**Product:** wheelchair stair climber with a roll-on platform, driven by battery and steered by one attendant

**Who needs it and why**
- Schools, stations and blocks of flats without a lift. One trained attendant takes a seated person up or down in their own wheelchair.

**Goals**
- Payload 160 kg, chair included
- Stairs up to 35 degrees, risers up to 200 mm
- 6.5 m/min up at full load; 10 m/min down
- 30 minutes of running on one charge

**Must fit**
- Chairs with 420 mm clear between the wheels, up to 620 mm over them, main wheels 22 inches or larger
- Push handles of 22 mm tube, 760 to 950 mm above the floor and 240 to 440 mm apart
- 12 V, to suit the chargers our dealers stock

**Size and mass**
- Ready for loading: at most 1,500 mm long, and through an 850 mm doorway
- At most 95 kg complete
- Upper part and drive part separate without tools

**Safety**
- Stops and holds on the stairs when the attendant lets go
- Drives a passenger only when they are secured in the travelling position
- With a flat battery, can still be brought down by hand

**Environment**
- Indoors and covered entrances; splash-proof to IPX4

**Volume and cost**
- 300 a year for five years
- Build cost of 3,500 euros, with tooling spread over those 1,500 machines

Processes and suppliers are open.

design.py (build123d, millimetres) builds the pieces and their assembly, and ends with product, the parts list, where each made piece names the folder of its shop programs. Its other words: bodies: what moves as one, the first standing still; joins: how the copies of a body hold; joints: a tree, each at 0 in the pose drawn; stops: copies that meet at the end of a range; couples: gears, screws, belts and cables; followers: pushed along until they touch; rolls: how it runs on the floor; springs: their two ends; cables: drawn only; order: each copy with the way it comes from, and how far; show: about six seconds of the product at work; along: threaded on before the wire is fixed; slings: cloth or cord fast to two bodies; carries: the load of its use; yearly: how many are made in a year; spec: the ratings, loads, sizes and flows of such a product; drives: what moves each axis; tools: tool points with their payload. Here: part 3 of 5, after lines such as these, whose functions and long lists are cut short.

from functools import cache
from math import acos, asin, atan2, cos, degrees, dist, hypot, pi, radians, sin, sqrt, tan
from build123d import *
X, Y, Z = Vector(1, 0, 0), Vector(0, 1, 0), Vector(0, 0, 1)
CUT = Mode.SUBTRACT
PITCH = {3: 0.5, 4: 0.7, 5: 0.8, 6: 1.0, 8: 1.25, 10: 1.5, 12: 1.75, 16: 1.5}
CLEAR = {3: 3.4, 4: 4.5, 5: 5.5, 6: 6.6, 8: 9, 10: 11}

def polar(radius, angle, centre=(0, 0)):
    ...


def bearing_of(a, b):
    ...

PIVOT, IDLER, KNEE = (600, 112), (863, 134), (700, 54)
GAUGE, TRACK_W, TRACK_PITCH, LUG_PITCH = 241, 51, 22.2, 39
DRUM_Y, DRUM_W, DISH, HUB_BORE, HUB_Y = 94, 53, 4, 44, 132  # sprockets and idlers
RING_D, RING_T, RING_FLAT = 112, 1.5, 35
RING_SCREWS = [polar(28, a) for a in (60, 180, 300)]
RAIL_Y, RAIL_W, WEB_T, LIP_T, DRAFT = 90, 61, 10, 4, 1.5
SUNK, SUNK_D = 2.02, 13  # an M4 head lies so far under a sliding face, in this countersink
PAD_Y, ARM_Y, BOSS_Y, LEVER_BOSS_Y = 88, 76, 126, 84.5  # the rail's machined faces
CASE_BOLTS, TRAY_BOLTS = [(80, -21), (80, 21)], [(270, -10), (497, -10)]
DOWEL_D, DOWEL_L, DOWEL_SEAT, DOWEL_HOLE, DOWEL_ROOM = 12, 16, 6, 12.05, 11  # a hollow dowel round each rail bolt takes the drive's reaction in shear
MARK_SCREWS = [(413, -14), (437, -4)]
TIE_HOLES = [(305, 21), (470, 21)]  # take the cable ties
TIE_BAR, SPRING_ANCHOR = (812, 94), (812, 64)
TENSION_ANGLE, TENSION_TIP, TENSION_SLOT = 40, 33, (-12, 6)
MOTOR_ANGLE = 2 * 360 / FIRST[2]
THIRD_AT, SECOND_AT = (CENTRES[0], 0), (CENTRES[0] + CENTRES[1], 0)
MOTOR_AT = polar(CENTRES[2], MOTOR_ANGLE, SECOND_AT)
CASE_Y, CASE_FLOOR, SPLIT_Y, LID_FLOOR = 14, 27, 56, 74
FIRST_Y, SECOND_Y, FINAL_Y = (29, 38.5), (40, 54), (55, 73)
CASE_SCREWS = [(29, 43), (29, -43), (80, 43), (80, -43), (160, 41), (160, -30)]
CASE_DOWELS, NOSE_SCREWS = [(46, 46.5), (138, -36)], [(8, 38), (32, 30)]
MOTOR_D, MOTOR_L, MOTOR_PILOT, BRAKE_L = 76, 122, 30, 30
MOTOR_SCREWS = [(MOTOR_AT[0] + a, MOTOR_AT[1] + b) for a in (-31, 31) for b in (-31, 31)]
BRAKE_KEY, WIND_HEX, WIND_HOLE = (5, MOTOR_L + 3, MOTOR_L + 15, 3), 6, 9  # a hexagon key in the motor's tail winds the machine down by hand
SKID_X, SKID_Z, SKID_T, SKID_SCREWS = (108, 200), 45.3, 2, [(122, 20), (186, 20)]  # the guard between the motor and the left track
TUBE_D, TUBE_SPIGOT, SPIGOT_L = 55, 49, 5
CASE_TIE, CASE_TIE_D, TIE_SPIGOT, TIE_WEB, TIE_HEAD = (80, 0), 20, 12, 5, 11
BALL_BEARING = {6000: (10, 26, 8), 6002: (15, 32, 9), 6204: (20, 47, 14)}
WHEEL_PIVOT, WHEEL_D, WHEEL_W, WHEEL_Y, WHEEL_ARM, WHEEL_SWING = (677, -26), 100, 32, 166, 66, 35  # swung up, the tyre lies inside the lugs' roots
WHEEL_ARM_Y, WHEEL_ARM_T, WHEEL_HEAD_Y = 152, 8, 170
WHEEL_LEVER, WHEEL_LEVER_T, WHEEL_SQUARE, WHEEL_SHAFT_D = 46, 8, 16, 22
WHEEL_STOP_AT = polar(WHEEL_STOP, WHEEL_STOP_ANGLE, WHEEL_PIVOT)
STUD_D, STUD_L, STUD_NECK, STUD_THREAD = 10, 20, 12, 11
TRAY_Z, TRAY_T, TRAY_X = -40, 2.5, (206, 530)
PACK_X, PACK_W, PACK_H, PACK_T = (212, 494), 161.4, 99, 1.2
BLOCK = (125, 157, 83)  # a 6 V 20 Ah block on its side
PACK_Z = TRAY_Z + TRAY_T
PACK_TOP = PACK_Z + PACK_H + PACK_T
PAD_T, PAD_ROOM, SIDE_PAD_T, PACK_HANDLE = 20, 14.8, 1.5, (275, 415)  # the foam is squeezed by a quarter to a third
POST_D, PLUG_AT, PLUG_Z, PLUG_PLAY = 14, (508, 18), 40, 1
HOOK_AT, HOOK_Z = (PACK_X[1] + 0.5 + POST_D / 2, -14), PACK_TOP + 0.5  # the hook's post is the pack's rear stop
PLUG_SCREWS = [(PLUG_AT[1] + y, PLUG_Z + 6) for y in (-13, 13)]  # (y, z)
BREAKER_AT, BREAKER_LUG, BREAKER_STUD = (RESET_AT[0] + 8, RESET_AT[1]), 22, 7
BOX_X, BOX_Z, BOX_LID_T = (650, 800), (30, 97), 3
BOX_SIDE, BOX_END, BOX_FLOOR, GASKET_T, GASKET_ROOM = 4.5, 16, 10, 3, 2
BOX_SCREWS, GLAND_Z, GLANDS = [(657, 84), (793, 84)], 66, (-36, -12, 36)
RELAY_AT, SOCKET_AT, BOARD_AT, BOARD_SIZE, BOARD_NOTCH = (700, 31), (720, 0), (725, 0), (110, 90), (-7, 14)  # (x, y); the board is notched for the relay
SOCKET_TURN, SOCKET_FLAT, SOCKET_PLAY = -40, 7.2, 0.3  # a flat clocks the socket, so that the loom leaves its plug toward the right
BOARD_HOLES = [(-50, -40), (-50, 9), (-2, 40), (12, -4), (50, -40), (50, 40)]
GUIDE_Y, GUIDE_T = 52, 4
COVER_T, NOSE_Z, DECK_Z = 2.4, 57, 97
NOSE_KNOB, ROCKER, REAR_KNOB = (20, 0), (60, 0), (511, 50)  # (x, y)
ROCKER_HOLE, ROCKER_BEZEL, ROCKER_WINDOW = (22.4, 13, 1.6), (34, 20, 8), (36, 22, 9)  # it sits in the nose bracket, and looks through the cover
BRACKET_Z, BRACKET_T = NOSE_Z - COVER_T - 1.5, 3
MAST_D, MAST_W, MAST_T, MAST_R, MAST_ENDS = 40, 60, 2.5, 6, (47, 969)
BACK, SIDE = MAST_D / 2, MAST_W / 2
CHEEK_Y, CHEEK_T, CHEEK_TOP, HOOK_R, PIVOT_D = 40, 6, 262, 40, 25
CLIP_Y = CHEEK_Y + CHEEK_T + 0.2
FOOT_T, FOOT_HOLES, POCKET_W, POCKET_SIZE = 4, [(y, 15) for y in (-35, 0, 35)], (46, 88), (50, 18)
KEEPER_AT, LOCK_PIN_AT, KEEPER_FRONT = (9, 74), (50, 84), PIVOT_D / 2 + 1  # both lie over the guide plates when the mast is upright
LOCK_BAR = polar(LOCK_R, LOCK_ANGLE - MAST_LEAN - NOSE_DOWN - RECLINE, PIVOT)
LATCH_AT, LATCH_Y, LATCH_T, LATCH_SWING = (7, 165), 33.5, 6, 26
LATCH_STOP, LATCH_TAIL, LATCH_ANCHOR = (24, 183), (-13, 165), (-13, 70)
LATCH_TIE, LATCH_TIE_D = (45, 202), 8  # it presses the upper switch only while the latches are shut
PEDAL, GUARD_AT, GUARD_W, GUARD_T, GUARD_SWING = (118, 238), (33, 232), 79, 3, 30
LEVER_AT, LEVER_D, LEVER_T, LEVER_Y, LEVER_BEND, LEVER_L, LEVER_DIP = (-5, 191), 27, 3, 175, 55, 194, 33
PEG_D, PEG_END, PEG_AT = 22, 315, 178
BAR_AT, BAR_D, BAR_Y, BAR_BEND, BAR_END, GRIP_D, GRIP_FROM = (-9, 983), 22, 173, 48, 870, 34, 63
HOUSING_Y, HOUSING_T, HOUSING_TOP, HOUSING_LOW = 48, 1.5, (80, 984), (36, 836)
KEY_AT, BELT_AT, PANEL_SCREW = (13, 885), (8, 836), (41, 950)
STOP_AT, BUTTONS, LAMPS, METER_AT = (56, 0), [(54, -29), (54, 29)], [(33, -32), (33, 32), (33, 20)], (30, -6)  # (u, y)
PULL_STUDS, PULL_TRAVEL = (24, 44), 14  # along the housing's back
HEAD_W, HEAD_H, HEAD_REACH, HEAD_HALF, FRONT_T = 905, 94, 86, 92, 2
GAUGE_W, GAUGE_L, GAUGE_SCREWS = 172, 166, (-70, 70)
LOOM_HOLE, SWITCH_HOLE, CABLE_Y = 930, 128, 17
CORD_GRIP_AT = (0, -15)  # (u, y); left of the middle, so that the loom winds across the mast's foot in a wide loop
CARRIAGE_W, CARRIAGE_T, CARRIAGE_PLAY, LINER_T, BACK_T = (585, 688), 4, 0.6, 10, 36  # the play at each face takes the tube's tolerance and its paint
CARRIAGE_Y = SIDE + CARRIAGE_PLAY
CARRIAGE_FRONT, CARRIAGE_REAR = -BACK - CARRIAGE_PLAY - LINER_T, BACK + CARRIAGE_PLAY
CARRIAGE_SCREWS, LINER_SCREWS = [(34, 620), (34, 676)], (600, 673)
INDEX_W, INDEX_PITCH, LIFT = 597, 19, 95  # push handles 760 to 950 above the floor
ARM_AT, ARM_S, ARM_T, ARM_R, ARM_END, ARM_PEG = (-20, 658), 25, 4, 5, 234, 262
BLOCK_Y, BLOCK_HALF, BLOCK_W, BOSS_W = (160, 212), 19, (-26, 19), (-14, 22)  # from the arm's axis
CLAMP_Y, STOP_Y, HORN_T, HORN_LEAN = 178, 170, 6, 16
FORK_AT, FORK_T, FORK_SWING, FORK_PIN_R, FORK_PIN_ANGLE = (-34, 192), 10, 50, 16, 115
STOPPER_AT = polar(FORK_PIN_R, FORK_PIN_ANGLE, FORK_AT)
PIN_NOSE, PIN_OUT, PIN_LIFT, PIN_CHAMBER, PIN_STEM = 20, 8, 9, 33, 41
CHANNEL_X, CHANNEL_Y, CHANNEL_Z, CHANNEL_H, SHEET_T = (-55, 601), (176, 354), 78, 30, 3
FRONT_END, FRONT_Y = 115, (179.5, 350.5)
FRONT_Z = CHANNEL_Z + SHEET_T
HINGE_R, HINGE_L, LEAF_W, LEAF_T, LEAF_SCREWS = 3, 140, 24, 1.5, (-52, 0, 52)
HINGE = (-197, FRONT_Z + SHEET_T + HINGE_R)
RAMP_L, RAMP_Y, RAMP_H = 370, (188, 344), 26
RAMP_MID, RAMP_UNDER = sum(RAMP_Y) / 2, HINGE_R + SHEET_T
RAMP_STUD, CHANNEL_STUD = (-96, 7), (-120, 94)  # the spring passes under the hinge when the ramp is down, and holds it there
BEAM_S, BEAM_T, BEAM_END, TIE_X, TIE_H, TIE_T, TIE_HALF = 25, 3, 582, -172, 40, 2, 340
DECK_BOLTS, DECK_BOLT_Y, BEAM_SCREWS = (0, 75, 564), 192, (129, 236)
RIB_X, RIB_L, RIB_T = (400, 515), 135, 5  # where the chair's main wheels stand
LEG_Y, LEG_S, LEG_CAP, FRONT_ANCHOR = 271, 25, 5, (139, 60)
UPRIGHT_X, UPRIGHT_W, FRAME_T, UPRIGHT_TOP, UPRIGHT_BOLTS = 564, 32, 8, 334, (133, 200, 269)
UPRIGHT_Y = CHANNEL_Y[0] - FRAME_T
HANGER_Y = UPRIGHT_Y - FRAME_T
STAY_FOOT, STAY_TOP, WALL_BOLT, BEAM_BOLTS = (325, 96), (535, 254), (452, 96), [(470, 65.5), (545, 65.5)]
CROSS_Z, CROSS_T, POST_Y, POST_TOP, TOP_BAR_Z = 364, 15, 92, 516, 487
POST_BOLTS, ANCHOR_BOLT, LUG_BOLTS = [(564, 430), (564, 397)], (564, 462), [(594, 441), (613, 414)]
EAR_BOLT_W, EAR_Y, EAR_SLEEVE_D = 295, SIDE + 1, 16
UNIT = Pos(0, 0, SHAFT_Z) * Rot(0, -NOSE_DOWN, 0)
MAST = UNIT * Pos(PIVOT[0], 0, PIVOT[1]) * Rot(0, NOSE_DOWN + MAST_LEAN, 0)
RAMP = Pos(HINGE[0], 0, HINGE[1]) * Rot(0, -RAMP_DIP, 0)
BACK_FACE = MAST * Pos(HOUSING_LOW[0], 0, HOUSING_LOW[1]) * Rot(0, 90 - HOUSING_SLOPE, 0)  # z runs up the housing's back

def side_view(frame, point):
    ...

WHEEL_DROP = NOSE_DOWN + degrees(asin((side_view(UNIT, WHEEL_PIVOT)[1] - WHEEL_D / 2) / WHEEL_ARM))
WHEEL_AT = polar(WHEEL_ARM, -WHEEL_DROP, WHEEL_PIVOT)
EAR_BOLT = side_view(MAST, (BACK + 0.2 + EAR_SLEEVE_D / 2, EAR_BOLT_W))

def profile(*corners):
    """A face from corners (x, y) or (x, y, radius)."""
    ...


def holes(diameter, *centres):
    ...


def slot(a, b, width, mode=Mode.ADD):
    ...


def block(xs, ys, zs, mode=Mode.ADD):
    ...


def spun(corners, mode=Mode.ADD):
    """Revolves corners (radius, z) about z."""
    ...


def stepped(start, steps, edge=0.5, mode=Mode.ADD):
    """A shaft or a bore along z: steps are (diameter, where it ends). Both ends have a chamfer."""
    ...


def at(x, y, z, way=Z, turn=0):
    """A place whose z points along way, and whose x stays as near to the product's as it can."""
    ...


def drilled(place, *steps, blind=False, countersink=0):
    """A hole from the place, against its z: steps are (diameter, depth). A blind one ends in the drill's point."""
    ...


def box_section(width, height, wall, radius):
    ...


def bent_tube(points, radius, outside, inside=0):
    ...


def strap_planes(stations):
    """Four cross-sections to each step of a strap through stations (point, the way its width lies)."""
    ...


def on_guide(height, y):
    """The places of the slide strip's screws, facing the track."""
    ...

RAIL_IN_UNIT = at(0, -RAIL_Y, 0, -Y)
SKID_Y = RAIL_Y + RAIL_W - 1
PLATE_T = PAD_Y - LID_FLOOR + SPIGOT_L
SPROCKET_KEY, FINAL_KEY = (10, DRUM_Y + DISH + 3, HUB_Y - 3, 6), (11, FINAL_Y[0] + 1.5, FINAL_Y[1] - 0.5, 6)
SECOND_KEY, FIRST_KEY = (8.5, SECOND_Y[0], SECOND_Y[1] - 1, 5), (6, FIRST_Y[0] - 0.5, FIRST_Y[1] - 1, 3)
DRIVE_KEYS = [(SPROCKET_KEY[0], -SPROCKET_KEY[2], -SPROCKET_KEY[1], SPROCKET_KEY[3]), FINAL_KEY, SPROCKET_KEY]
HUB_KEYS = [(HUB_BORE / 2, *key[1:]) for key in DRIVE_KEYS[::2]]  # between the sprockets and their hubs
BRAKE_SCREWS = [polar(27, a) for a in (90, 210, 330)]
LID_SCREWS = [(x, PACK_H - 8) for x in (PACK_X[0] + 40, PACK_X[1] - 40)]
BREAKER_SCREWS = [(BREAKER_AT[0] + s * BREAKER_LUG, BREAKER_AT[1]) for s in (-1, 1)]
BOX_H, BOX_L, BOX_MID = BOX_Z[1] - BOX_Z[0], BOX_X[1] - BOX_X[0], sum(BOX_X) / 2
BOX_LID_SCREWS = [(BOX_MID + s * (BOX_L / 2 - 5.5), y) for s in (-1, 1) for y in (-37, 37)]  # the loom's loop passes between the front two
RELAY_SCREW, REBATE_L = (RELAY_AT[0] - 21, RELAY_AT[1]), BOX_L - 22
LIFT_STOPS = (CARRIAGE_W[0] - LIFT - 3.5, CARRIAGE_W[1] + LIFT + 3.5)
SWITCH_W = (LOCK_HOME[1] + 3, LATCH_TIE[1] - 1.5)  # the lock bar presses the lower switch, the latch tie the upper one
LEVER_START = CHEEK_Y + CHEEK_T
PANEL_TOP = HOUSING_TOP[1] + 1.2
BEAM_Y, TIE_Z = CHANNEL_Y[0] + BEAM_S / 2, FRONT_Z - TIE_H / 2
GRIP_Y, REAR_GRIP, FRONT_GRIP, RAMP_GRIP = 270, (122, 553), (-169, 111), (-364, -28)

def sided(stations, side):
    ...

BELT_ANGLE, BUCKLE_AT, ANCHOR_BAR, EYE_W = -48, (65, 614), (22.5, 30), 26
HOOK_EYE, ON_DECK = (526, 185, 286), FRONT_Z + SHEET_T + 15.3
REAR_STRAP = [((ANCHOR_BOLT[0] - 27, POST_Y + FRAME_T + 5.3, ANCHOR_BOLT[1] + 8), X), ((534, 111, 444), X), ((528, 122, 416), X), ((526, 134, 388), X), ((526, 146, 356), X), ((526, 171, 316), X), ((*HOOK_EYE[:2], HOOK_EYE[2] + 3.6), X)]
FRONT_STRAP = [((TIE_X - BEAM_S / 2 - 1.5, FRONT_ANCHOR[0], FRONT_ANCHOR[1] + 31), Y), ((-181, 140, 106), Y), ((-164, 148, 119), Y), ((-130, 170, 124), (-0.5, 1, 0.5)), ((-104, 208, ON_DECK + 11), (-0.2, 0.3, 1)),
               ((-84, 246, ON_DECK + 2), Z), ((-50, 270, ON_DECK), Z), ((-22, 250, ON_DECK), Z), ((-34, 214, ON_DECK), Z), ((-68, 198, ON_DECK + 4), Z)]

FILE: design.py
def make_buckle():
    """A cam buckle; the strap runs along z, with its width along x, between the cam and the anvil."""
    with BuildPart() as buckle:
        block((-19, 19), (-7, 7), (-18, 18))
        fillet(buckle.edges().filter_by(Axis.X), 4)
        block((-16.5, 16.5), (-8, 8), (-19, 19), CUT)
        for s in (-1, 1):
            block((-17, 17), (s * 0.9, s * 7), (-3, 3))
    return buckle.part


def make_strap_hook():
    """Its eye lies along x at the origin."""
    with BuildPart() as hook:
        bent_tube([(0, 0, -22), (-16, 0, -13), (-16, 0, 0), (16, 0, 0), (16, 0, -13), (4.6, 0, -19.4)], 4, 5)
        bent_tube([(1, 0, -18), (1, 0, -56), (20, 0, -56), (20, 0, -40)], 8, 7)
    return hook.part


# ---- Standard and bought parts ----
HEX_AF = {4: 7, 5: 8, 6: 10, 8: 13, 10: 16, 16: 19, 19: 22}
HEAD = {"ISO4017": {5: (8, 3.5), 6: (10, 4), 8: (13, 5.3), 10: (16, 6.4)}, "ISO4014": {10: (16, 6.4)}, "ISO4762": {4: (7, 4), 5: (8.5, 5), 6: (10, 6)}, "ISO7380": {4: (7.6, 2.2), 5: (9.5, 2.75), 6: (10.5, 3.3), 8: (14, 4.4)},
        "ISO7045": {3: (5.6, 2.4), 4: (8, 3.1)}, "ISO10642": {4: (8.96, 2.48), 5: (11.2, 3.1)}, "TAPPING": {2.9: (5.6, 2.2), 4.2: (8, 3.5)}}


def hexagon(across, z0, z1, mode=Mode.ADD):
    with BuildSketch(Plane.XY.offset(z0)) as flats:
        RegularPolygon(across / 2, 6, major_radius=False)
    extrude(flats.sketch, z1 - z0, mode=mode)


@cache
def screw(name):
    standard, sizes = name.split()
    size, length = map(float, sizes.lstrip("M").split("x"))
    across, high = HEAD[standard][size]
    with BuildPart() as part:
        shank = [(0, -length), (size / 2 - 0.5, -length), (size / 2, 0.5 - length)]
        if standard in ("ISO4014", "ISO4017"):
            spun(shank + [(size / 2, 0), (0, 0)])
            hexagon(across, 0, high)
        elif standard == "ISO10642":
            spun(shank + [(size / 2, -high), (across / 2, 0), (0, 0)])
            hexagon(0.6 * size, -0.4 * size, 0, CUT)
        else:
            spun(shank + [(size / 2, 0), (across / 2, 0), (across / 2, high, 0.5 if standard == "ISO4762" else 0.85 * high), (0, high)])
            hexagon(0.6 * size, 0.4 * high, high, CUT)
    return part.part


@cache
def nut(size, high, collar=0):
    with BuildPart() as part:
        hexagon(HEX_AF[size], 0, high)
        if collar:
            stepped(high, [(0.9 * HEX_AF[size], high + collar)], 0)
        drilled(at(0, 0, 0, -Z), (size, high + collar))
    return part.part


@cache
def bush(bore, *steps, start=0):
    """A washer, ring or spring's envelope: steps are (diameter, where it ends)."""
    with BuildPart() as part:
        stepped(start, steps, 0)
        if bore:
            stepped(start, [(bore, steps[-1][1])], 0, CUT)
    return part.part


def bearing_ring(number, outer):
    d, outside, width = BALL_BEARING[number]
    race = d + 0.32 * (outside - d)
    return bush(race + 0.6, (outside, width)) if outer else bush(d, (race, width))


def make_key(key):
    radius, z0, z1, width = key
    with BuildPart() as part:
        with BuildSketch(Plane.YZ.offset(-0.6 * width)):
            slot((0, (width + z0 - z1) / 2), (0, (z1 - z0 - width) / 2), width)
        extrude(amount=width)
    return part.part


@cache
def e_clip(groove, outside, thickness):
    with BuildPart() as clip:
        with BuildSketch():
            Circle(outside / 2)
            Circle(groove / 2, mode=CUT)
            add(profile((0, -0.42 * groove), (outside, -0.42 * groove), (outside, 0.42 * groove), (0, 0.42 * groove)), mode=CUT)
        extrude(amount=thickness)
    return clip.part


def make_r_clip():
    with BuildPart() as clip:
        bent_tube([(-9, 0, 0), (16, 0, 0), (16, 9, 0), (-2, 5.2, 0), (-9, 7, 0)], 3, 1.8)
    return clip.part


@cache
def turned_part(*corners):
    with BuildPart() as part:
        spun(corners)
    return part.part


def ball_knob(diameter, neck):
    r = diameter / 2
    return turned_part((2.5, 0), (4.5, 0), (4.5, neck), (r, neck, r - 4.6), (r, neck + diameter - 1, r - 0.6), (0, neck + diameter - 1), (0, 13), (2.5, 13))


def snap_in(hole, wall, depth, *above):
    """A part that snaps into a round hole; above is its outline over the wall."""
    r = hole / 2 - 0.05
    return turned_part((0, -depth), (r - 1, -depth), (r - 1, -wall - 3), (r + 0.4, -wall - 0.05), (r, -wall - 0.05), (r, 0), *above)


BARREL_THREAD = 8


def barrel(size, depth, *above):
    """A switch or socket with a threaded barrel; above is its outline over the panel."""
    return turned_part((0, -depth), (size / 2 - 1, -depth), (size / 2 - 1, -BARREL_THREAD), (size / 2, -BARREL_THREAD), (size / 2, 0), *above)


def make_standoff():
    with BuildPart() as standoff:
        hexagon(5.5, 0, 8)
        stepped(-5, [(3, 0)], 0)
        drilled(at(0, 0, 8), (3, 6))
    return standoff.part


def make_cable_tie():
    """Its stem snaps into the rail, and its loop holds four leads in a row."""
    with BuildPart() as tie:
        add(snap_in(7, WEB_T, WEB_T + 4, (6, 0), (6, 1.5), (0, 1.5)))
        with BuildSketch(Plane.YZ):
            with Locations((0, 3.8)):
                box_section(20.4, 6.6, 1, 3)
        extrude(amount=2.4, both=True)
    return tie.part


def grommet(bore, hole, wall):
    return bush(bore, (hole + 2, -wall), (hole, 0), (hole + 5, 1.5), start=-wall - 1.5)


def round_plug(bore, head, high):
    """Its fins are 3% over the bore."""
    fins = round(1.03 * bore, 1) / 2
    return turned_part((0, -12), (fins - 1, -12), (fins, -10), (fins, 0), (head / 2, 0), (head / 2, high, 0.6 * high), (0, high))


def tube_plug(width, height, head):
    with BuildPart() as plug:
        with BuildSketch():
            RectangleRounded(width, height, 3)
        extrude(amount=head)
        with BuildSketch():
            RectangleRounded(width - 2 * TIE_T, height - 2 * TIE_T, 1)
        extrude(amount=-12)
    return plug.part


def make_rocker():
    with BuildPart() as rocker:
        with BuildSketch():
            RectangleRounded(*ROCKER_BEZEL)
        extrude(amount=6)
        extrude(Plane.XZ * profile((-10, 6), (10, 6), (10, 10), (0, 8), (-10, 10)), 5.5, both=True)
        with BuildSketch():
            RectangleRounded(22.2, 12.8, 1.6)
        extrude(amount=-16)
        block((-11.6, 11.6), (-3, 3), (-BRACKET_T - 2, -BRACKET_T - 0.1))  # catches
    return rocker.part


def make_meter():
    with BuildPart() as meter:
        block((-6, 6), (-16.5, 16.5), (0, 1.5))
        block((-5, 5), (-15, 15), (-14, 0))
        block((-5.5, 5.5), (-4, 4), (-HOUSING_T - 1.5, -HOUSING_T - 0.05))  # catches
    return meter.part


def make_mast_socket():
    with BuildPart() as socket:
        add(barrel(16, 12, (10, 0), (10, 3), (6, 3), (6, -6), (0, -6)))
        block((SOCKET_FLAT, 8), (-8, 8), (-BARREL_THREAD, 0), CUT)
    return socket.part


def make_mast_plug():
    """Angled: its cable leaves toward -x. z = 0 lies on the socket's rim."""
    with BuildPart() as plug:
        stepped(-8, [(12, 0), (17, 22)], 1)
        add(at(0, 0, PLUG_OUTLET[1], -X) * Solid.make_cylinder(5.5, PLUG_OUTLET[0]))
    return plug.part


SWITCH_H, PLUNGER_L, PLUNGER_OUT, PLUNGER_IN, PLUG_OUTLET = 15, 17, 7, 3, (22, 14)  # a switch is made when its plunger is half way in


def make_latch_switch():
    with BuildPart() as switch:
        block((-9, 9), (-8, 8), (0, SWITCH_H))
        block((-6, 6), (-19, 19), (0, 3))
        drilled(at(0, 0, SWITCH_H), (6.1, SWITCH_H - 2))
        with Locations((0, -14, 3), (0, 14, 3)):
            Hole(CLEAR[4] / 2, 3)
    return switch.part


def shoulder_screw(diameter, length, thread, reach):
    return turned_part((0, -length - reach), (thread / 2, -length - reach), (thread / 2, -length), (diameter / 2 - 0.03, -length), (diameter / 2 - 0.03, 0), (diameter / 2 + 2.5, 0), (diameter / 2 + 2.5, 3, 1), (0, 3))


def make_gland():
    with BuildPart() as gland:
        spun([(5.2, -8), (8, -8), (8, 3.5), (7.6, 3.5), (7.6, 5.5), (10.6, 5.5), (10.6, 25, 5), (5.2, 25)])
        hexagon(19, 0, 3.5)
        drilled(at(0, 0, 25), (10.4, 33))
    return gland.part


def make_gland_seal():
    with BuildPart() as seal:
        with BuildSketch():
            Circle(5.7)
            holes(4.4, (-2.4, 0), (2.4, 0))
        extrude(amount=10)
    return seal.part


# ---- Where the copies stand: of a pair or a row on both sides, the left ones come first ----
FLOOR, FLIP, SIDES = Location(), Rot(180, 0, 0), (-1, 1)


def outward(frame, y, *points, turn=0):
    return [frame * at(x, s * y, z, Y * s, -s * turn) for s in SIDES for x, z in points]


def inward(frame, y, *points):
    return [frame * at(x, s * y, z, Y * -s) for s in SIDES for x, z in points]


def flat_pair(frame, y, thickness):
    return [frame * at(0, -y, 0, -Y), frame * at(0, y + thickness, 0, -Y)]


def each(places, *moves):
    return [place * move for place in places for move in moves]


def up(z):
    return Pos(0, 0, z)


def between(frame, y, a, b, gaps):
    """A spring on each side from a to b, short of each by a gap: its places and its length."""
    angle = bearing_of(a, b)
    x, z = polar(gaps[0], angle, a)
    return [frame * at(x, s * y, z, (cos(radians(angle)), 0, sin(radians(angle)))) for s in SIDES], dist(a, b) - sum(gaps)


def on_axis(point, y=0):
    return UNIT * at(point[0], y, point[1], Y)


ORIGIN = (0, 0)
CASE, MOTOR = UNIT * at(0, SPLIT_Y, 0, -Y), UNIT * at(MOTOR_AT[0], CASE_Y, MOTOR_AT[1], -Y)
ROTOR = MOTOR * Rot(0, 0, MOTOR_ANGLE)
SPROCKETS, IDLERS = outward(UNIT, DRUM_Y, ORIGIN), outward(UNIT, DRUM_Y, IDLER)
RING_FACES = [up(DISH) * FLIP, up(DRUM_W - DISH)]
RING_HEADS = [face * Pos(*p, RING_T) for face in RING_FACES for p in RING_SCREWS]
TENSIONERS = [UNIT * Pos(IDLER[0], s * (ARM_Y + RAIL_Y) / 2, IDLER[1]) * Rot(0, 90 - TENSION_ANGLE, 0) * up(TENSION_TIP) for s in SIDES]
WHEEL_STUD = polar(WHEEL_LEVER, 90, WHEEL_PIVOT)
WHEEL_SPRINGS, WHEEL_SPRING_L = between(UNIT, ARM_Y - STUD_NECK, WHEEL_STUD, SPRING_ANCHOR, (STUD_D / 2 + 0.3, STUD_D / 2 + 0.3))
LATCH_SPRINGS, LATCH_SPRING_L = between(MAST, LATCH_Y + 2, LATCH_ANCHOR, LATCH_TAIL, (2.5, 7.5))
RAMP_SPRINGS, RAMP_SPRING_L = between(FLOOR, FRONT_Y[1] + 9, CHANNEL_STUD, side_view(RAMP, RAMP_STUD), (STUD_D / 2, STUD_D / 2))
PIN_SPRING_L = PIN_CHAMBER - PIN_NOSE + PIN_OUT
PACK, BOX, BOARD = UNIT * up(PACK_Z), UNIT * up(BOX_Z[0]), UNIT * Pos(*BOARD_AT, BOX_Z[0] + BOX_FLOOR + 8)
# The rear block is turned over, so that all four terminals stand in the gap between the blocks and face only plastic.
BLOCK_X = [PACK_X[0] + PACK_T + BLOCK[0] + k * (BLOCK[0] + PAD_ROOM) for k in (0, 1)]
END_PADS = (BLOCK_X[0] + (PAD_ROOM - PAD_T) / 2, PACK_X[1] - PACK_T - PAD_T)
KNOBS = [UNIT * Pos(*NOSE_KNOB, NOSE_Z)] + [UNIT * Pos(REAR_KNOB[0], s * REAR_KNOB[1], DECK_Z) for s in SIDES]
POST_FEET = [HOOK_AT] + [(REAR_KNOB[0], s * REAR_KNOB[1]) for s in SIDES]
LEG_WAY = Vector(cos(radians(LEVER_DIP)), 0, -sin(radians(LEVER_DIP)))
TIPPING_LEVERS = [MAST * Plane((LEVER_AT[0], 0, LEVER_AT[1]), Y * s, (Y * s).cross(LEG_WAY)).location for s in SIDES]
PEGS = [MAST * Plane(Vector(LEVER_AT[0], s * LEVER_Y, LEVER_AT[1]) + LEG_WAY * PEG_AT, LEG_WAY.cross(Y * s), Y * s).location for s in SIDES]
CLAMP, PANEL = MAST * Pos(ARM_AT[0], 0, ARM_AT[1]), MAST * up(PANEL_TOP)
REAR_FACE, GAUGE_FACE = MAST * at(CARRIAGE_REAR, 0, 0, X), MAST * at(-BACK - FOOT_T, 0, GAUGE_W, -X, 180)
SWITCHES = [MAST * at(BACK, 0, w, X, 90) for w in SWITCH_W]
LID_SOCKET = UNIT * Pos(*SOCKET_AT, BOX_Z[1] + BOX_LID_T) * Rot(0, 0, SOCKET_TURN)
LIFT_SEATS = [MAST * at(-BACK, 0, w, -X) for w in LIFT_STOPS]
STOPPERS = [CLAMP * Pos(STOPPER_AT[0], s * STOPPER_AT[1], BOSS_W[0]) for s in SIDES] + [REAR_FACE * Pos(0, INDEX_W)]
CLAMP_SCREWS = [CLAMP * at(0, s * CLAMP_Y, -ARM_S / 2, -Z) for s in SIDES]
CLAMP_LEVERS = [CLAMP_SCREWS[0] * up(30), CLAMP_SCREWS[1] * up(30) * FLIP]
FIXED_LEAVES, RAMP_LEAVES = [Pos(HINGE[0], s * RAMP_MID, HINGE[1]) for s in SIDES], [RAMP * Pos(0, s * RAMP_MID) for s in SIDES]
FRONT_ANCHORS = [at(TIE_X - BEAM_S / 2, s * FRONT_ANCHOR[0], FRONT_ANCHOR[1], -X, -90) for s in SIDES]
REAR_ANCHORS, BELT_ANCHORS = outward(FLOOR, POST_Y + FRAME_T, ANCHOR_BOLT, turn=180), outward(MAST, HOUSING_Y, BELT_AT, turn=BELT_ANGLE)
DECK_HEADS = [Pos(x, s * DECK_BOLT_Y, FRONT_Z + SHEET_T * (x < FRONT_END)) for s in SIDES for x in DECK_BOLTS]

PLACES = {
    # gear case and motor
    "Gear case": [CASE], "Gear case lid": [CASE], "Shaft tube": [on_axis(ORIGIN)], "Bearing plate": [UNIT * at(0, PLATE_T - PAD_Y, 0, -Y)],

    "Case tie": [on_axis(CASE_TIE)], "Tie screw": [UNIT * at(CASE_TIE[0], y + s * (SPIGOT_L + TIE_WEB), CASE_TIE[1], Y * s) for y, s in ((PLATE_T - PAD_Y, -1), (CASE_Y, 1))],
    "Case dowel": [CASE * Pos(*p, -8) for p in CASE_DOWELS], "Case screw": [CASE * at(*p, SPLIT_Y - PAD_Y + 14, -Z) for p in CASE_SCREWS],
    "Drive shaft": [on_axis(ORIGIN)], "Final wheel": [on_axis(ORIGIN, FINAL_Y[0])], "Final pinion": [on_axis(THIRD_AT)], "Second wheel": [on_axis(THIRD_AT, SECOND_Y[0])],
    "Second pinion": [on_axis(SECOND_AT)], "First wheel": [on_axis(SECOND_AT, FIRST_Y[0])],
    **{name: [on_axis(centre) * Pos(key[0], 0, (key[1] + key[2]) / 2) for key in keys]
       for name, centre, keys in (("Sprocket key", ORIGIN, DRIVE_KEYS[::2]), ("Hub key", ORIGIN, HUB_KEYS), ("Final key", ORIGIN, [FINAL_KEY]), ("Second key", THIRD_AT, [SECOND_KEY]), ("First key", SECOND_AT, [FIRST_KEY]))},
    **{f"{name} bearing {ring}": places for ring in ("inner", "outer") for name, places in (
        ("Drive", outward(UNIT, LID_FLOOR, ORIGIN)), ("Idler", each(IDLERS, up(DISH), up(HUB_Y - DRUM_Y - BALL_BEARING[6002][2]))),
        ("Final", [on_axis(THIRD_AT, y) for y in (CASE_FLOOR - BALL_BEARING[6002][2], LID_FLOOR)]), ("Second", [on_axis(SECOND_AT, y) for y in (CASE_FLOOR - BALL_BEARING[6000][2], LID_FLOOR)]))},
    "Motor": [MOTOR], "Motor rotor": [ROTOR], "Motor screw": [UNIT * at(x, CASE_Y - 8, z, -Y) for x, z in MOTOR_SCREWS],
    "Brake key": [ROTOR * Pos(BRAKE_KEY[0], 0, (BRAKE_KEY[1] + BRAKE_KEY[2]) / 2)], "Brake hub": [ROTOR * up(MOTOR_L)], "Brake": [MOTOR * up(MOTOR_L)], "Brake screw": [MOTOR * Pos(*p, MOTOR_L + 6) for p in BRAKE_SCREWS],
    "Nose bracket": [UNIT * at(0, CASE_Y, 0, -Y)], "Knob nut": [UNIT * at(*NOSE_KNOB, BRACKET_Z - BRACKET_T, -Z)], "Bracket screw": [UNIT * at(x, CASE_Y - BRACKET_T, z, -Y) for x, z in NOSE_SCREWS],
    # rails, drums and tracks
    "Left rail": [UNIT * RAIL_IN_UNIT], "Right rail": [UNIT * at(0, RAIL_Y, 0, -Y)], "Rail dowel": outward(UNIT, PAD_Y - DOWEL_SEAT, *CASE_BOLTS),
    "Rail washer": outward(UNIT, BOSS_Y, *CASE_BOLTS), "Rail bolt": outward(UNIT, BOSS_Y + 2, *CASE_BOLTS), "Motor guard": [UNIT], "Guard screw": outward(UNIT, SKID_Y + SKID_T, *SKID_SCREWS)[:2],
    "Left stop mark": [UNIT * RAIL_IN_UNIT], "Right stop mark": [UNIT * at(0, RAIL_Y, 0, -Y)], "Mark screw": outward(UNIT, RAIL_Y + WEB_T + 1.5, *MARK_SCREWS),
    "Slide strip": [UNIT * Pos(0, s * GAUGE / 2) for s in SIDES], "Strip screw": [UNIT * p * up(-SUNK) for s in SIDES for p in on_guide(0, s * GAUGE / 2)],
    "Track": flat_pair(UNIT, (GAUGE - TRACK_W) / 2, TRACK_W), "Sprocket": SPROCKETS, "Sprocket hub": SPROCKETS, "Sprocket spacer": outward(UNIT, LID_FLOOR + BALL_BEARING[6204][2], ORIGIN),
    "Sprocket washer": outward(UNIT, HUB_Y, ORIGIN), "Sprocket lock": outward(UNIT, HUB_Y + 3, ORIGIN), "Sprocket bolt": outward(UNIT, HUB_Y + 5.5, ORIGIN),
    "Side ring": each(SPROCKETS + IDLERS, *RING_FACES), "Ring screw": each(SPROCKETS + IDLERS, *RING_HEADS),
    "Idler": IDLERS, "Idler shaft": [on_axis(IDLER) * Rot(0, 0, -TENSION_ANGLE)], "Idler spacer": each(IDLERS, up(DISH + BALL_BEARING[6002][2])),
    "Idler washer": outward(UNIT, HUB_Y, IDLER), "Idler bolt": outward(UNIT, HUB_Y + 2, IDLER),
    "Tension lock": TENSIONERS, "Tension screw": each(TENSIONERS, up(1.8)), "Cable tie": [UNIT * at(x, -RAIL_Y, z, Y) for x, z in TIE_HOLES],
    "Pivot shaft": [on_axis(PIVOT)], "Press roller": outward(UNIT, 92.75, PIVOT), "Roller clip": outward(UNIT, 143.05, PIVOT),
    "Guide plate": flat_pair(UNIT, GUIDE_Y, GUIDE_T), "Tie bar": [on_axis(TIE_BAR)], "Lock bar": [on_axis(LOCK_BAR)], "Lock bar bolt": outward(UNIT, GUIDE_Y + GUIDE_T, LOCK_BAR),
    # travel wheels
    "Wheel shaft": outward(UNIT, 0, WHEEL_PIVOT), "Wheel arm": outward(UNIT, WHEEL_ARM_Y, WHEEL_PIVOT, turn=-WHEEL_DROP), "Wheel axle": outward(UNIT, 0, WHEEL_AT),
    "Wheel lever": flat_pair(UNIT * Pos(WHEEL_PIVOT[0], 0, WHEEL_PIVOT[1]), ARM_Y, WHEEL_LEVER_T), "Lever bolt": outward(UNIT, WHEEL_HEAD_Y, WHEEL_PIVOT),
    "Lever washer": inward(UNIT, ARM_Y, WHEEL_PIVOT), "Lever nut": inward(UNIT, ARM_Y - 2.5, WHEEL_PIVOT), "Wheel stop": outward(UNIT, ARM_Y, WHEEL_STOP_AT),
    "Wheel hub": outward(UNIT, WHEEL_Y + WHEEL_W / 2, WHEEL_AT), "Tyre": outward(UNIT, WHEEL_Y + WHEEL_W / 2, WHEEL_AT), "Wheel spring": WHEEL_SPRINGS,
    "Axle washer": outward(UNIT, WHEEL_Y + WHEEL_W - 1.7, WHEEL_AT), "Axle screw": outward(UNIT, WHEEL_Y + WHEEL_W - 0.1, WHEEL_AT),
    "Spring stud": inward(UNIT, ARM_Y, WHEEL_STUD) + inward(UNIT, ARM_Y, SPRING_ANCHOR) + outward(FLOOR, FRONT_Y[1], CHANNEL_STUD) + outward(RAMP, RAMP_Y[1], RAMP_STUD),
    # battery and electrical box
    "Battery tray": [UNIT * up(TRAY_Z)], "Tray nut": inward(UNIT, PAD_Y - TRAY_T, *TRAY_BOLTS), "Tray bolt": outward(UNIT, RAIL_Y + WEB_T, *TRAY_BOLTS),
    "Battery case": [PACK], "Battery lid": [UNIT * up(PACK_TOP) * FLIP], "Pack screw": outward(PACK, PACK_W / 2 + PACK_T + 0.05, *LID_SCREWS),
    "Battery": [PACK * Pos(BLOCK_X[0], 0, PACK_T), PACK * Pos(BLOCK_X[1] - BLOCK[0], 0, PACK_T + BLOCK[2]) * Rot(0, 180, 0)],
    "Battery pad": [PACK * Pos(x - a, 0, PACK_H - PAD_T) for x in BLOCK_X for a in (25, 100)] + [PACK * Pos(x, 0, PACK_T + 14) * Rot(0, 90, 0) for x in END_PADS],
    "Side pad": inward(PACK, PACK_W / 2 - PACK_T, (sum(PACK_HANDLE) / 2, 40)), "Breaker": [UNIT * Pos(*BREAKER_AT, PACK_TOP)], "Pack handle": [UNIT * up(PACK_TOP)],
    "Breaker nut": [PACK * at(*p, PACK_H, -Z) for p in BREAKER_SCREWS], "Breaker screw": [UNIT * Pos(*p, PACK_TOP + 3) for p in BREAKER_SCREWS],
    "Plug nut": [PACK * at(PACK_X[1] - PACK_T, y, z, -X) for y, z in PLUG_SCREWS], "Plug screw": [PACK * at(PLUG_AT[0] + 10, y, z, X) for y, z in PLUG_SCREWS],
    "Handle nut": [PACK * at(x, 0, PACK_H, -Z) for x in PACK_HANDLE], "Handle screw": [UNIT * Pos(x, 0, PACK_TOP + 3) for x in PACK_HANDLE],
    "Pack socket": [PACK * Pos(*PLUG_AT)], "Pack plug": [PACK * Pos(*PLUG_AT)], "Socket screw": [UNIT * at(PLUG_AT[0], PLUG_AT[1] + y, TRAY_Z, -Z) for y in (-12, 12)],
    "Hook post": [PACK * Pos(*HOOK_AT)], "Cover post": [PACK * Pos(*p) for p in POST_FEET[1:]], "Post screw": [UNIT * at(*p, TRAY_Z, -Z) for p in POST_FEET],
    "Hook lever": [UNIT * Pos(*HOOK_AT, HOOK_Z)], "Hook washer": [UNIT * Pos(*HOOK_AT, HOOK_Z + 4)], "Hook screw": [UNIT * Pos(*HOOK_AT, HOOK_Z + 6.4)],
    "Electrical box": [BOX], "Box gasket": [BOX * up(BOX_H - GASKET_ROOM)], "Box lid": [BOX * up(BOX_H)], "Lid screw": [BOX * Pos(*p, BOX_H + BOX_LID_T) for p in BOX_LID_SCREWS],
    "Box screw": outward(UNIT, GUIDE_Y + GUIDE_T, *BOX_SCREWS), "Control board": [BOARD], "Standoff": [BOARD * Pos(*p, -8) for p in BOARD_HOLES], "Board screw": [BOARD * Pos(*p, 1.6) for p in BOARD_HOLES],
    "Power relay": [BOX * Pos(*RELAY_AT, BOX_FLOOR)], "Relay screw": [BOX * Pos(*RELAY_SCREW, BOX_FLOOR + 2)], "Gland": [UNIT * at(BOX_X[0], y, GLAND_Z, -X, 30) for y in GLANDS],
    "Gland seal": [UNIT * at(BOX_X[0] - 10, y, GLAND_Z, -X) for y in GLANDS],
    "Mast socket": [LID_SOCKET], "Socket nut": [LID_SOCKET * up(-BOX_LID_T) * FLIP], "Mast plug": [LID_SOCKET * up(3)],
    "Cover": [UNIT], "Cover grommet": KNOBS, "Cover knob": each(KNOBS, up(1.5)), "Rocker switch": [UNIT * Pos(*ROCKER, BRACKET_Z + 0.02)],
    # mast
    "Mast tube": [MAST], "Mast cap": [MAST * up(MAST_ENDS[1])], "Foot plate": [MAST * at(-BACK, 0, 0, -X, 180)], "Foot rib": [MAST * up(MAST_ENDS[0] - FOOT_T)],
    "Cheek": flat_pair(MAST, CHEEK_Y, CHEEK_T), "Hook keeper": flat_pair(MAST, CHEEK_Y - CHEEK_T, CHEEK_T), "Keeper screw": outward(MAST, CHEEK_Y + CHEEK_T + 0.4, KEEPER_AT),
    "Lock pin": outward(MAST, CHEEK_Y + CHEEK_T, LOCK_PIN_AT), "R-clip": [MAST * at(LOCK_PIN_AT[0], s * (CHEEK_Y - CHEEK_T - 1.1), LOCK_PIN_AT[1], Y) for s in SIDES],
    "Gauge pocket": [MAST * Plane((-BACK - FOOT_T - POCKET_SIZE[1], 0, 0), Y, X).location], "Latch tie": [MAST * at(LATCH_TIE[0], 0, LATCH_TIE[1], Y)],
    "Latch": flat_pair(MAST, LATCH_Y, LATCH_T), "Pedal": [MAST * at(PEDAL[0], 0, PEDAL[1], Y)], "Pedal screw": outward(MAST, LATCH_Y + LATCH_T, PEDAL),
    "Latch pin": outward(MAST, 0, LATCH_AT)[:1], "Latch clip": outward(MAST, CLIP_Y + 0.02, LATCH_AT),
    "Guard pin": outward(MAST, 0, LATCH_STOP, GUARD_AT)[:2], "Guard clip": outward(MAST, CLIP_Y + 0.02, LATCH_STOP, GUARD_AT),
    "Latch spring": LATCH_SPRINGS, "Anchor washer": outward(MAST, LEVER_START, LATCH_ANCHOR), "Anchor screw": outward(MAST, LEVER_START + 0.8, LATCH_ANCHOR), "Pedal guard": [MAST],
    "Latch switch": SWITCHES, "Switch plunger": [SWITCHES[0] * up(PLUNGER_OUT), SWITCHES[1] * up(PLUNGER_OUT - PLUNGER_IN)], "Switch screw": each(SWITCHES, Pos(0, -14, 3), Pos(0, 14, 3)),
    "Tipping lever": TIPPING_LEVERS, "Lever peg": PEGS, "Peg cap": each(PEGS, up(PEG_END - LEVER_Y)),
    "Lever plug": [lever * at(LEVER_Y, LEVER_L, 0, Y) for lever in TIPPING_LEVERS], "Cord grip": [MAST * Pos(*CORD_GRIP_AT, MAST_ENDS[0] - FOOT_T) * FLIP],
    "Loom grommet": [MAST * at(BACK, 0, LOOM_HOLE, X)], "Lead grommet": [MAST * at(BACK, 0, SWITCH_HOLE, X)],
    "Lever lug": flat_pair(FLOOR, POST_Y, FRAME_T), "Handlebar": [MAST * Pos(BAR_AT[0], 0, BAR_AT[1])], "Grip": [MAST * Pos(BAR_AT[0], 0, BAR_AT[1]) * Rot(0, 0, a) for a in (180, 0)],
    "Switch housing": [MAST], "Front plate": [MAST * at(-BACK, 0, 0, -X, 180)], "Belt boss": outward(MAST, 0, BELT_AT), "Panel": [PANEL * FLIP],
    "Panel nut": inward(MAST, HOUSING_Y - 2 * HOUSING_T - 0.05, PANEL_SCREW), "Panel screw": outward(MAST, HOUSING_Y, PANEL_SCREW),
    "Stop button": [PANEL * Pos(*STOP_AT)], "Up button": [PANEL * Pos(*BUTTONS[1])], "Down button": [PANEL * Pos(*BUTTONS[0])], "Lamp": [PANEL * Pos(*p) for p in LAMPS], "Battery gauge": [PANEL * Pos(*METER_AT)],
    "Button nut": [PANEL * at(*p, -HOUSING_T, -Z) for p in (STOP_AT, *BUTTONS)], "Barrel nut": inward(MAST, HOUSING_Y - HOUSING_T, KEY_AT),
    "Key switch": outward(MAST, HOUSING_Y, KEY_AT)[:1], "Charge socket": outward(MAST, HOUSING_Y, KEY_AT)[1:],
    "Pull handle": [BACK_FACE * Pos(0.1, 0)], "Pull screw": [BACK_FACE * at(4, 0, s, X) for s in PULL_STUDS], "Pull nut": [BACK_FACE * at(-HOUSING_T, 0, s, -X) for s in PULL_STUDS],
    "Headrest": [MAST * Pos(-BACK - FRONT_T, 0, HEAD_W)], "Gauge holder": [GAUGE_FACE], "Gauge leaf": [GAUGE_FACE * up(1.5 + 3 * k) for k in range(3)], "Gauge screw": [GAUGE_FACE * Pos(0, w, 10.5) for w in GAUGE_SCREWS],
    "Rivet nut": LIFT_SEATS + each(SWITCHES, Pos(0, -14), Pos(0, 14)), "Lift stop": LIFT_SEATS, "Belt anchor": BELT_ANCHORS, "Belt bolt": each(BELT_ANCHORS, up(3)),
    "Left seat belt": [MAST], "Right seat belt": [MAST], "Belt buckle": [MAST * Pos(BUCKLE_AT[0], s * (CARRIAGE_Y + 10), BUCKLE_AT[1]) for s in SIDES], "Belt magnet": outward(MAST, CARRIAGE_Y, (50, BUCKLE_AT[1] + 23)),
    # carriage and clamps
    "Carriage": [MAST], "Liner": [MAST * at(CARRIAGE_FRONT, 0, 0, X)], "Liner screw": [MAST * at(CARRIAGE_FRONT + LINER_T - SUNK, 0, w, X) for w in LINER_SCREWS],
    "Carriage back": [REAR_FACE], "Carriage screw": outward(MAST, CARRIAGE_Y + CARRIAGE_T, *CARRIAGE_SCREWS), "Back pad": [MAST * at(CARRIAGE_FRONT - CARRIAGE_T, 0, sum(CARRIAGE_W) / 2, -X)],
    "Clamp arm": outward(MAST, 0, ARM_AT), "Arm peg": outward(MAST, 0, ARM_AT), "Peg plug": outward(MAST, ARM_PEG, ARM_AT),
    "Gusset": [CLAMP * Plane(Vector(0, s * (CARRIAGE_Y + CARRIAGE_T), 0) + way * ARM_S / 2, Y * s, (Y * s).cross(way)).location * up(-1.5) for s in SIDES for way in (-Z, X)],
    "Left slide block": [CLAMP], "Right slide block": [CLAMP], "Left horn": [CLAMP], "Right horn": [CLAMP], "Width stop": [CLAMP * at(BLOCK_HALF, s * STOP_Y, 0, X) for s in SIDES],
    "Fork": [CLAMP * Pos(FORK_AT[0], -FORK_AT[1], BOSS_W[0] - 0.2) * FLIP, CLAMP * Pos(*FORK_AT, BOSS_W[0] - 0.2 - FORK_T)], "Fork screw": [CLAMP * at(FORK_AT[0], s * FORK_AT[1], BOSS_W[0] - FORK_T - 0.4, -Z) for s in SIDES],
    "Stopper pin": STOPPERS, "Pin spring": each(STOPPERS, up(PIN_NOSE - PIN_OUT)), "Pin nut": each(STOPPERS, up(BACK_T)), "Stopper knob": each(STOPPERS[:2], up(BACK_T + 4.7)), "Pull knob": each(STOPPERS[2:], up(BACK_T + 4.7)),
    "Clamp screw": CLAMP_SCREWS, "Clamp lever": CLAMP_LEVERS, "Lever grip": CLAMP_LEVERS,
    # platform
    "Cross plate": [up(CROSS_Z)], "Hanger": flat_pair(FLOOR, HANGER_Y, FRAME_T), "Hanger block": flat_pair(FLOOR, UPRIGHT_Y, FRAME_T), "Frame post": flat_pair(FLOOR, POST_Y, FRAME_T), "Top bar": [up(TOP_BAR_Z)],
    "Mast ear": flat_pair(FLOOR, EAR_Y, FRAME_T), "Ear bolt": outward(FLOOR, EAR_Y + FRAME_T, EAR_BOLT)[:1], "Ear nut": outward(FLOOR, EAR_Y + FRAME_T, EAR_BOLT)[1:],
    "Ear sleeve": inward(FLOOR, EAR_Y, EAR_BOLT)[:1], "Post nut": inward(FLOOR, POST_Y, *POST_BOLTS, ANCHOR_BOLT), "Beam screw": outward(FLOOR, BEAM_Y + BEAM_S / 2, *((x, CHANNEL_Z - BEAM_S / 2) for x in BEAM_SCREWS)),
    "Link plate": flat_pair(FLOOR, POST_Y + FRAME_T, 4), "Post bolt": outward(FLOOR, POST_Y + FRAME_T + 4, *POST_BOLTS), "Lug bolt": outward(FLOOR, POST_Y + FRAME_T + 4, *LUG_BOLTS), "Strap bolt": each(REAR_ANCHORS, up(3)),
    "Upright": flat_pair(FLOOR, UPRIGHT_Y, FRAME_T), "Stay": flat_pair(FLOOR, UPRIGHT_Y, FRAME_T), "Upright bolt": outward(FLOOR, CHANNEL_Y[0], *((UPRIGHT_X, z) for z in UPRIGHT_BOLTS), STAY_TOP),
    "Wall bolt": outward(FLOOR, CHANNEL_Y[0] + SHEET_T, STAY_FOOT, WALL_BOLT), "Beam bolt": outward(FLOOR, CHANNEL_Y[0] + BEAM_T, *BEAM_BOLTS),
    "Left beam": [Pos(0, -BEAM_Y, CHANNEL_Z - BEAM_S / 2)], "Right beam": [Pos(0, BEAM_Y, CHANNEL_Z - BEAM_S / 2)], "Front tie": [Pos(TIE_X, 0, TIE_Z)], "Tie cap": outward(FLOOR, TIE_HALF, (TIE_X, TIE_Z)),
    "Beam rib": [Plane((x - s * RIB_T / 2, s * (BEAM_Y + BEAM_S / 2), CHANNEL_Z), Y * s, X * s).location for s in SIDES for x in RIB_X],
    "Leg": [Pos(TIE_X, s * LEG_Y, LEG_CAP) for s in SIDES], "Leg cap": [at(TIE_X, s * LEG_Y, LEG_CAP, -Z) for s in SIDES],
    "Left channel": [up(CHANNEL_Z)], "Right channel": [up(CHANNEL_Z)], "Left front channel": [up(FRONT_Z)], "Right front channel": [up(FRONT_Z)],
    "Deck bolt": DECK_HEADS, "Deck nut": [at(x, s * DECK_BOLT_Y, CHANNEL_Z - BEAM_T, -Z) for s in SIDES for x in DECK_BOLTS],
    "Left ramp": [RAMP * up(-RAMP_UNDER)], "Right ramp": [RAMP * up(-RAMP_UNDER)], "Fixed leaf": FIXED_LEAVES, "Ramp leaf": RAMP_LEAVES, "Ramp spring": RAMP_SPRINGS,
    "Hinge screw": each(FIXED_LEAVES, *(Pos(LEAF_W - 6, y, LEAF_T - HINGE_R) for y in LEAF_SCREWS)), "Ramp screw": each(RAMP_LEAVES, *(Pos(6 - LEAF_W, y, LEAF_T - HINGE_R) for y in LEAF_SCREWS)),
    "Ramp nut": each(RAMP_LEAVES, *(at(6 - LEAF_W, y, -RAMP_UNDER, -Z) for y in LEAF_SCREWS)),
    "Stud nut": inward(FLOOR, FRONT_Y[1] - SHEET_T, CHANNEL_STUD) + inward(RAMP, RAMP_Y[1] - SHEET_T, RAMP_STUD),
    "Rear grip sheet": [Pos(sum(REAR_GRIP) / 2, s * GRIP_Y, FRONT_Z) for s in SIDES], "Front grip sheet": [Pos(sum(FRONT_GRIP) / 2, s * GRIP_Y, FRONT_Z + SHEET_T) for s in SIDES],
    "Ramp grip sheet": each(RAMP_LEAVES, Pos(sum(RAMP_GRIP) / 2, 0, -HINGE_R)),
    "Rear anchor": REAR_ANCHORS, "Front anchor": FRONT_ANCHORS, "Anchor bolt": each(FRONT_ANCHORS, up(3)), "Anchor nut": each(FRONT_ANCHORS, up(-TIE_T) * FLIP),
    **{f"{side} {name}": [FLOOR] for side in ("Left", "Right") for name in ("rear strap", "front strap")}, "Strap hook": [Pos(HOOK_EYE[0], s * HOOK_EYE[1], HOOK_EYE[2]) for s in SIDES],
    "Rear buckle": [strap_planes(sided(REAR_STRAP, s))[12].location for s in SIDES], "Front buckle": [strap_planes(sided(FRONT_STRAP, s))[16].location for s in SIDES],
}


# ---- The pieces ----
def made(material, finish, *names, **more):
    return {name: {"folder": name.lower().replace(" ", "_"), "material": material, "finish": finish, **more} for name in names}


def bought(what, *names, **more):
    return {name: {"bought": what, **more} for name in names}


def thread(size, start, end, male=False, pitch=None):
    return {"male": male, "d": size, "pitch": pitch or PITCH[size], "from": list(start), "to": list(end)}


def both(*names):
    return [f"{side} {name}" for name in names for side in ("Left", "Right")]


STEEL, STRONG, SHEET, BAR, ALLOY = "mild steel S235", "structural steel S355", "steel DC01", "free-cutting steel 11SMnPb30", "aluminium 6061-T6"
BEIGE, SILVER, ZINC, RED, BLACK = "#d9cfba paint", "#d6d6d4 paint", "zinc steel", "#c8101e plastic", "black plastic"
LAP_BELT, REAR_TIE, FRONT_TIE = "lap belt, 46 mm webbing with buckle and anchor plates", "tie-down, 28 mm webbing with anchor plate, cam buckle and hook", "tie-down, 28 mm webbing with anchor plate and cam buckle"
DC_MOTOR, DISC_BRAKE = "permanent-magnet DC motor 12 V 210 W 2150 rpm, wound to reach this at 10.5 V, with pinion shaft and keyed tail", "spring-applied brake 12 V 12 W 3 N m with keyed hub"
# Screws in tapped holes go in with medium thread locker; the knobs, clamp screws and tension screws go in dry.
SCREWS = {
    "ISO4762 M5x30": ["Case screw"], "ISO4762 M5x14": ["Motor screw"], "ISO4762 M4x6": ["Lift stop"], "ISO4762 M4x12": ["Brake screw"], "ISO4762 M4x16": ["Anchor screw"], "ISO4762 M4x30": ["Plug screw"], "ISO4762 M5x10": ["Width stop"], "ISO4762 M6x45": ["Tension screw"],
    "ISO4017 M8x60": ["Rail bolt"], "ISO4017 M8x20": ["Sprocket bolt"], "ISO4017 M8x16": ["Idler bolt", "Lock bar bolt", "Belt bolt", "Anchor bolt"], "ISO4017 M10x110": ["Lever bolt"], "ISO4017 M6x18": ["Tray bolt"],
    "ISO10642 M4x10": ["Strip screw"], "ISO10642 M4x12": ["Liner screw"],
    "ISO7380 M5x10": ["Bracket screw", "Mark screw", "Box screw", "Beam screw"], "ISO7380 M6x12": ["Axle screw", "Post screw", "Carriage screw", "Lug bolt"], "ISO7380 M6x16": ["Pedal screw", "Deck bolt", "Tie screw"],
    "ISO7380 M8x12": ["Wall bolt", "Beam bolt"], "ISO7380 M8x16": ["Upright bolt"], "ISO7380 M8x25": ["Post bolt", "Strap bolt"],
    "ISO7380 M4x16": ["Gauge screw"], "ISO7380 M4x10": ["Ramp screw", "Lid screw"], "ISO7380 M4x8": ["Handle screw", "Breaker screw", "Guard screw"],
    "ISO7045 M4x8": ["Ring screw", "Switch screw"], "ISO7045 M4x10": ["Socket screw"], "ISO7045 M4x6": ["Panel screw", "Relay screw"], "ISO7045 M3x6": ["Board screw"],
    "TAPPING 2.9x6.5": ["Pack screw"], "TAPPING 4.2x13": ["Hinge screw"],
}
PIECES = {
    **made("aluminium A356", "aluminium", *both("rail")),
    **made(ALLOY, "aluminium", "Gear case", "Gear case lid", "Bearing plate", "Shaft tube", "Case tie", "Hook post", "Cover post", "Carriage back", *both("slide block")),
    **made(ALLOY, "black paint", "Sprocket", "Idler", "Electrical box"), **made("aluminium 5052-H32", "black paint", "Box lid"),
    **made("aluminium 5052-H32", "#dcdcdc paint", *both("channel", "front channel", "ramp")), **made("aluminium 5052-H32", "aluminium", *both("horn")),
    **made("case-hardening steel 16MnCr5", "steel", "Final wheel", "Final pinion", "Second wheel", "Second pinion", "First wheel"),
    **made("tempered steel 42CrMo4", "steel", "Sprocket hub"), **made("steel C45", "steel", "Drive shaft"), **made("steel C45", ZINC, "Idler shaft", "Pivot shaft", "Lock bar", "Latch", "Latch pin", "Lock pin", "Stopper pin"),
    **made(BAR, ZINC, "Sprocket spacer", "Idler spacer", "Tie bar", "Spring stud", "Guard pin", "Latch tie", "Ear sleeve"), **made(BAR, "#c8101e paint", "Pedal"),
    **made(STEEL, ZINC, "Guide plate", "Hook lever", "Nose bracket", "Battery tray", "Hook keeper", "Carriage", "Gusset", "Arm peg", "Fork"),
    **made(STRONG, ZINC, "Wheel shaft", "Wheel arm", "Wheel axle", "Wheel lever", "Pedal guard", "Clamp arm", "Clamp screw", "Clamp lever"),
    **made(SHEET, ZINC, "Side ring", "Gauge holder", "Motor guard"), **made("aluminium 5052-H32", "aluminium", "Gauge leaf"), **made(SHEET, "#c8101e paint", *both("stop mark")),
    **made(SHEET, "black paint", "Battery case", "Battery lid", "Panel", "Pull handle"),
    **made(STEEL, BEIGE, "Mast tube", "Mast cap", "Foot rib", "Handlebar", "Belt boss"), **made(STRONG, BEIGE, "Foot plate", "Cheek", "Tipping lever", "Lever peg", "Lever lug"), **made(SHEET, BEIGE, "Switch housing", "Front plate", "Gauge pocket"),
    **made(STRONG, SILVER, "Cross plate", "Hanger", "Hanger block", "Frame post", "Top bar", "Mast ear", "Link plate", "Upright", "Stay", *both("beam"), "Beam rib"), **made(STEEL, SILVER, "Front tie", "Leg"),
    **made("acetal (POM)", "white plastic", "Slide strip", "Press roller", "Liner"), **made("ABS", "#d9cfba plastic", "Cover"), **made("FR4", "green", "Control board"),
    **made("rubber", "#3a3a3a rubber", "Rear grip sheet", "Front grip sheet", "Ramp grip sheet"),
    **made("foam", "black rubber", "Headrest", "Back pad", "Battery pad", "Side pad", "Box gasket"), **made("spring steel", ZINC, "Wheel spring", "Latch spring", "Ramp spring", "Pin spring"),
    **{name: {"bought": what, "finish": ZINC} for what, names in SCREWS.items() for name in names},
    **bought("endless stair-climber track 51 wide, 22.2 pitch, steel cords, 15 kN at break, nylon-faced teeth", "Track", material="rubber NR", finish="black rubber"),
    **bought("hexagon bolt ISO 4014 M10 x 100, class 8.8", "Ear bolt", material="bolt steel 23MnB4", finish=ZINC, threads=[thread(10, (0, 0, -74), (0, 0, -100), True)]),
    **bought(f"hardened hollow dowel {DOWEL_D} x 8.5 x {DOWEL_L}", "Rail dowel", material="bearing steel 100Cr6", finish="steel"),
    **bought("ISO7040 M10", "Lever nut", "Ear nut"), **bought("ISO7040 M8", "Anchor nut", "Post nut"), **bought("ISO7040 M6", "Stud nut"), **bought("ISO10511 M4", "Pull nut", "Ramp nut"), **bought("ISO4032 M5", "Pin nut"),
    **bought("CLINCH M6", "Tray nut", "Deck nut", "Knob nut"), **bought("CLINCH M4", "Panel nut", "Handle nut", "Breaker nut", "Plug nut"),
    **bought("ISO7089 M4", "Anchor washer"), **bought("ISO2338 4x16", "Case dowel"), **bought("ISO2338 10x24", "Wheel stop"),
    **bought("DIN6799 12", "Roller clip"), **bought("DIN6799 8", "Latch clip"), **bought("DIN6799 4", "Guard clip"), **bought("MAGNET 10x3", "Belt magnet"), **bought("GLAND M16", "Gland"),
    **{f"{name} bearing {ring}": {"bought": f"BEARING {number}"} for name, number in (("Drive", 6204), ("Idler", 6002), ("Final", 6002), ("Second", 6000)) for ring in ("inner", "outer")},
    **{name: {"bought": f"parallel key DIN 6885 A {key[3]} x {key[3]} x {key[2] - key[1]:g}", "material": "steel C45", "finish": "steel"}
       for name, key in (("Sprocket key", SPROCKET_KEY), ("Hub key", HUB_KEYS[1]), ("Final key", FINAL_KEY), ("Second key", SECOND_KEY), ("First key", FIRST_KEY), ("Brake key", BRAKE_KEY))},
    **{name: {"bought": f"plain washer {size}", "material": STEEL, "finish": ZINC} for name, size in (("Sprocket washer", "8.4 x 28 x 3"), ("Idler washer", "8.4 x 20 x 2"), ("Rail washer", "8.4 x 20 x 2"), ("Axle washer", "6.4 x 18 x 1.6"), ("Lever washer", "10.5 x 30 x 2.5"))},

    **{name: {"bought": f"wedge-lock washer pair {size}", "material": "steel C45", "finish": ZINC} for name, size in (("Sprocket lock", "8.7 x 13.5 x 2.5"), ("Tension lock", "6.5 x 10.8 x 1.8"))},
    **{name: {"bought": f"low-head shoulder screw {d} x {length} M{size}", "material": "bolt steel 23MnB4", "finish": ZINC, "threads": [thread(size, (0, 0, -length), (0, 0, -length - reach), True)]}
       for name, d, length, size, reach in (("Keeper screw", 8, 6.4, 6, 6), ("Fork screw", 8, 10.4, 6, 10), ("Pull screw", 6, 4, 4, 8), ("Hook screw", 8, 6.4, 6, 6))},
    **bought("R-clip 1.8 x 26", "R-clip", material="spring steel", finish=ZINC),
    **{name: {"bought": f"panel nut M{size} x {pitch}", "material": "brass C360", "finish": "chrome", "threads": [thread(size, (0, 0, 0), (0, 0, 3), pitch=pitch)]}
       for name, size, pitch in (("Socket nut", 16, 1.5), ("Button nut", 16, 1), ("Barrel nut", 19, 1))},
    **bought("hexagon standoff M3 x 8, male and female", "Standoff", material="brass C360", finish="brass", threads=[thread(3, (0, 0, 0), (0, 0, -5), True), thread(3, (0, 0, 8), (0, 0, 2))]),
    **bought("knurled flush rivet nut M4 for a 6 mm hole", "Rivet nut", material="cold-heading steel C10C", finish=ZINC, threads=[thread(4, (0, 0, 0), (0, 0, -7.5))]),
    **bought("rubber washer 8.2 x 13 x 3", "Hook washer", material="rubber EPDM", finish="black rubber"), **bought("two-hole seal for an M16 gland", "Gland seal", material="rubber EPDM", finish="black rubber"),
    **bought("push-mount cable tie for a 7 mm hole", "Cable tie", material="PA6", finish=BLACK), **bought("strap handle 160 x 22 with a steel core", "Pack handle", material="PVC", finish=BLACK, grams=30),
    **bought(DC_MOTOR, "Motor", finish="black paint", grams=2500, threads=[thread(4, (*p, MOTOR_L), (*p, MOTOR_L - 7)) for p in BRAKE_SCREWS]),
    **bought(DC_MOTOR, "Motor rotor", finish="steel", grams=1300),
    **bought(DISC_BRAKE, "Brake", finish="blackened steel", grams=420), **bought(DISC_BRAKE, "Brake hub", finish="steel", grams=30),
    **bought("sealed lead battery 6 V 20 Ah", "Battery", finish="dark grey plastic", grams=3300), **bought("push-to-reset circuit breaker 12 V 50 A", "Breaker", finish=BLACK, grams=25),
    **bought("two-pole blind-mate power socket 75 A", "Pack socket", finish="grey plastic", material="PC", grams=30, threads=[thread(4, (0, y, 0), (0, y, 9)) for y in (-12, 12)]),
    **bought("two-pole blind-mate power plug 75 A", "Pack plug", finish="grey plastic", material="PC", grams=40), **bought("power relay 12 V 70 A", "Power relay", finish=BLACK, grams=45),
    **bought("keyed 10-pole panel socket M16 x 1.5 IP67 with O-ring", "Mast socket", finish=BLACK, material="PA6", grams=10), **bought("keyed 10-pole angled push-pull cable plug IP67", "Mast plug", finish=BLACK, material="PA6", grams=15),
    **bought("rocker switch (on)-off-(on) 12 V 6 A", "Rocker switch", finish=BLACK, material="PA6", grams=12), **bought("plunger limit switch 12 V 5 A", "Latch switch", "Switch plunger", finish=BLACK, material="PA6"),
    **bought("twist-release emergency stop button 16 mm 12 V 5 A", "Stop button", finish=RED, material="PA6", grams=25), **bought("green push button 16 mm 12 V 3 A", "Up button", finish="green plastic", material="PA6", grams=12),
    **bought("red push button 16 mm 12 V 3 A", "Down button", finish=RED, material="PA6", grams=12), **bought("panel lamp 5 mm 12 V 20 mA", "Lamp", finish="green plastic", material="PA6"),
    **bought("bar battery gauge 12 V", "Battery gauge", finish=BLACK, material="ABS", grams=12), **bought("key switch 19 mm 12 V 5 A", "Key switch", finish=BLACK, material="PA6", grams=40),
    **bought("charging socket 19 mm 12 V 5 A with cap", "Charge socket", finish=BLACK, material="PA6", grams=25),
    **bought("wheel 100 x 32, grey rubber on a pressed hub", "Wheel hub", finish=ZINC, material=SHEET, grams=170), **bought("wheel 100 x 32, grey rubber on a pressed hub", "Tyre", finish="#77776f rubber", material="rubber", grams=150),
    **bought("grommet 6 x 10", "Cover grommet", finish="white rubber", material="rubber"),
    **bought("knurled knob screw M6 x 14", "Cover knob", finish="white plastic", material="PA6", grams=7, threads=[thread(6, (0, 0, 0), (0, 0, -14), True)]),
    **bought("ball knob 18 M5", "Stopper knob", finish=RED, material="bakelite", threads=[thread(5, (0, 0, 0), (0, 0, 13))]), **bought("ball handle 30 M5", "Pull knob", finish=RED, material="bakelite", threads=[thread(5, (0, 0, 0), (0, 0, 13))]),
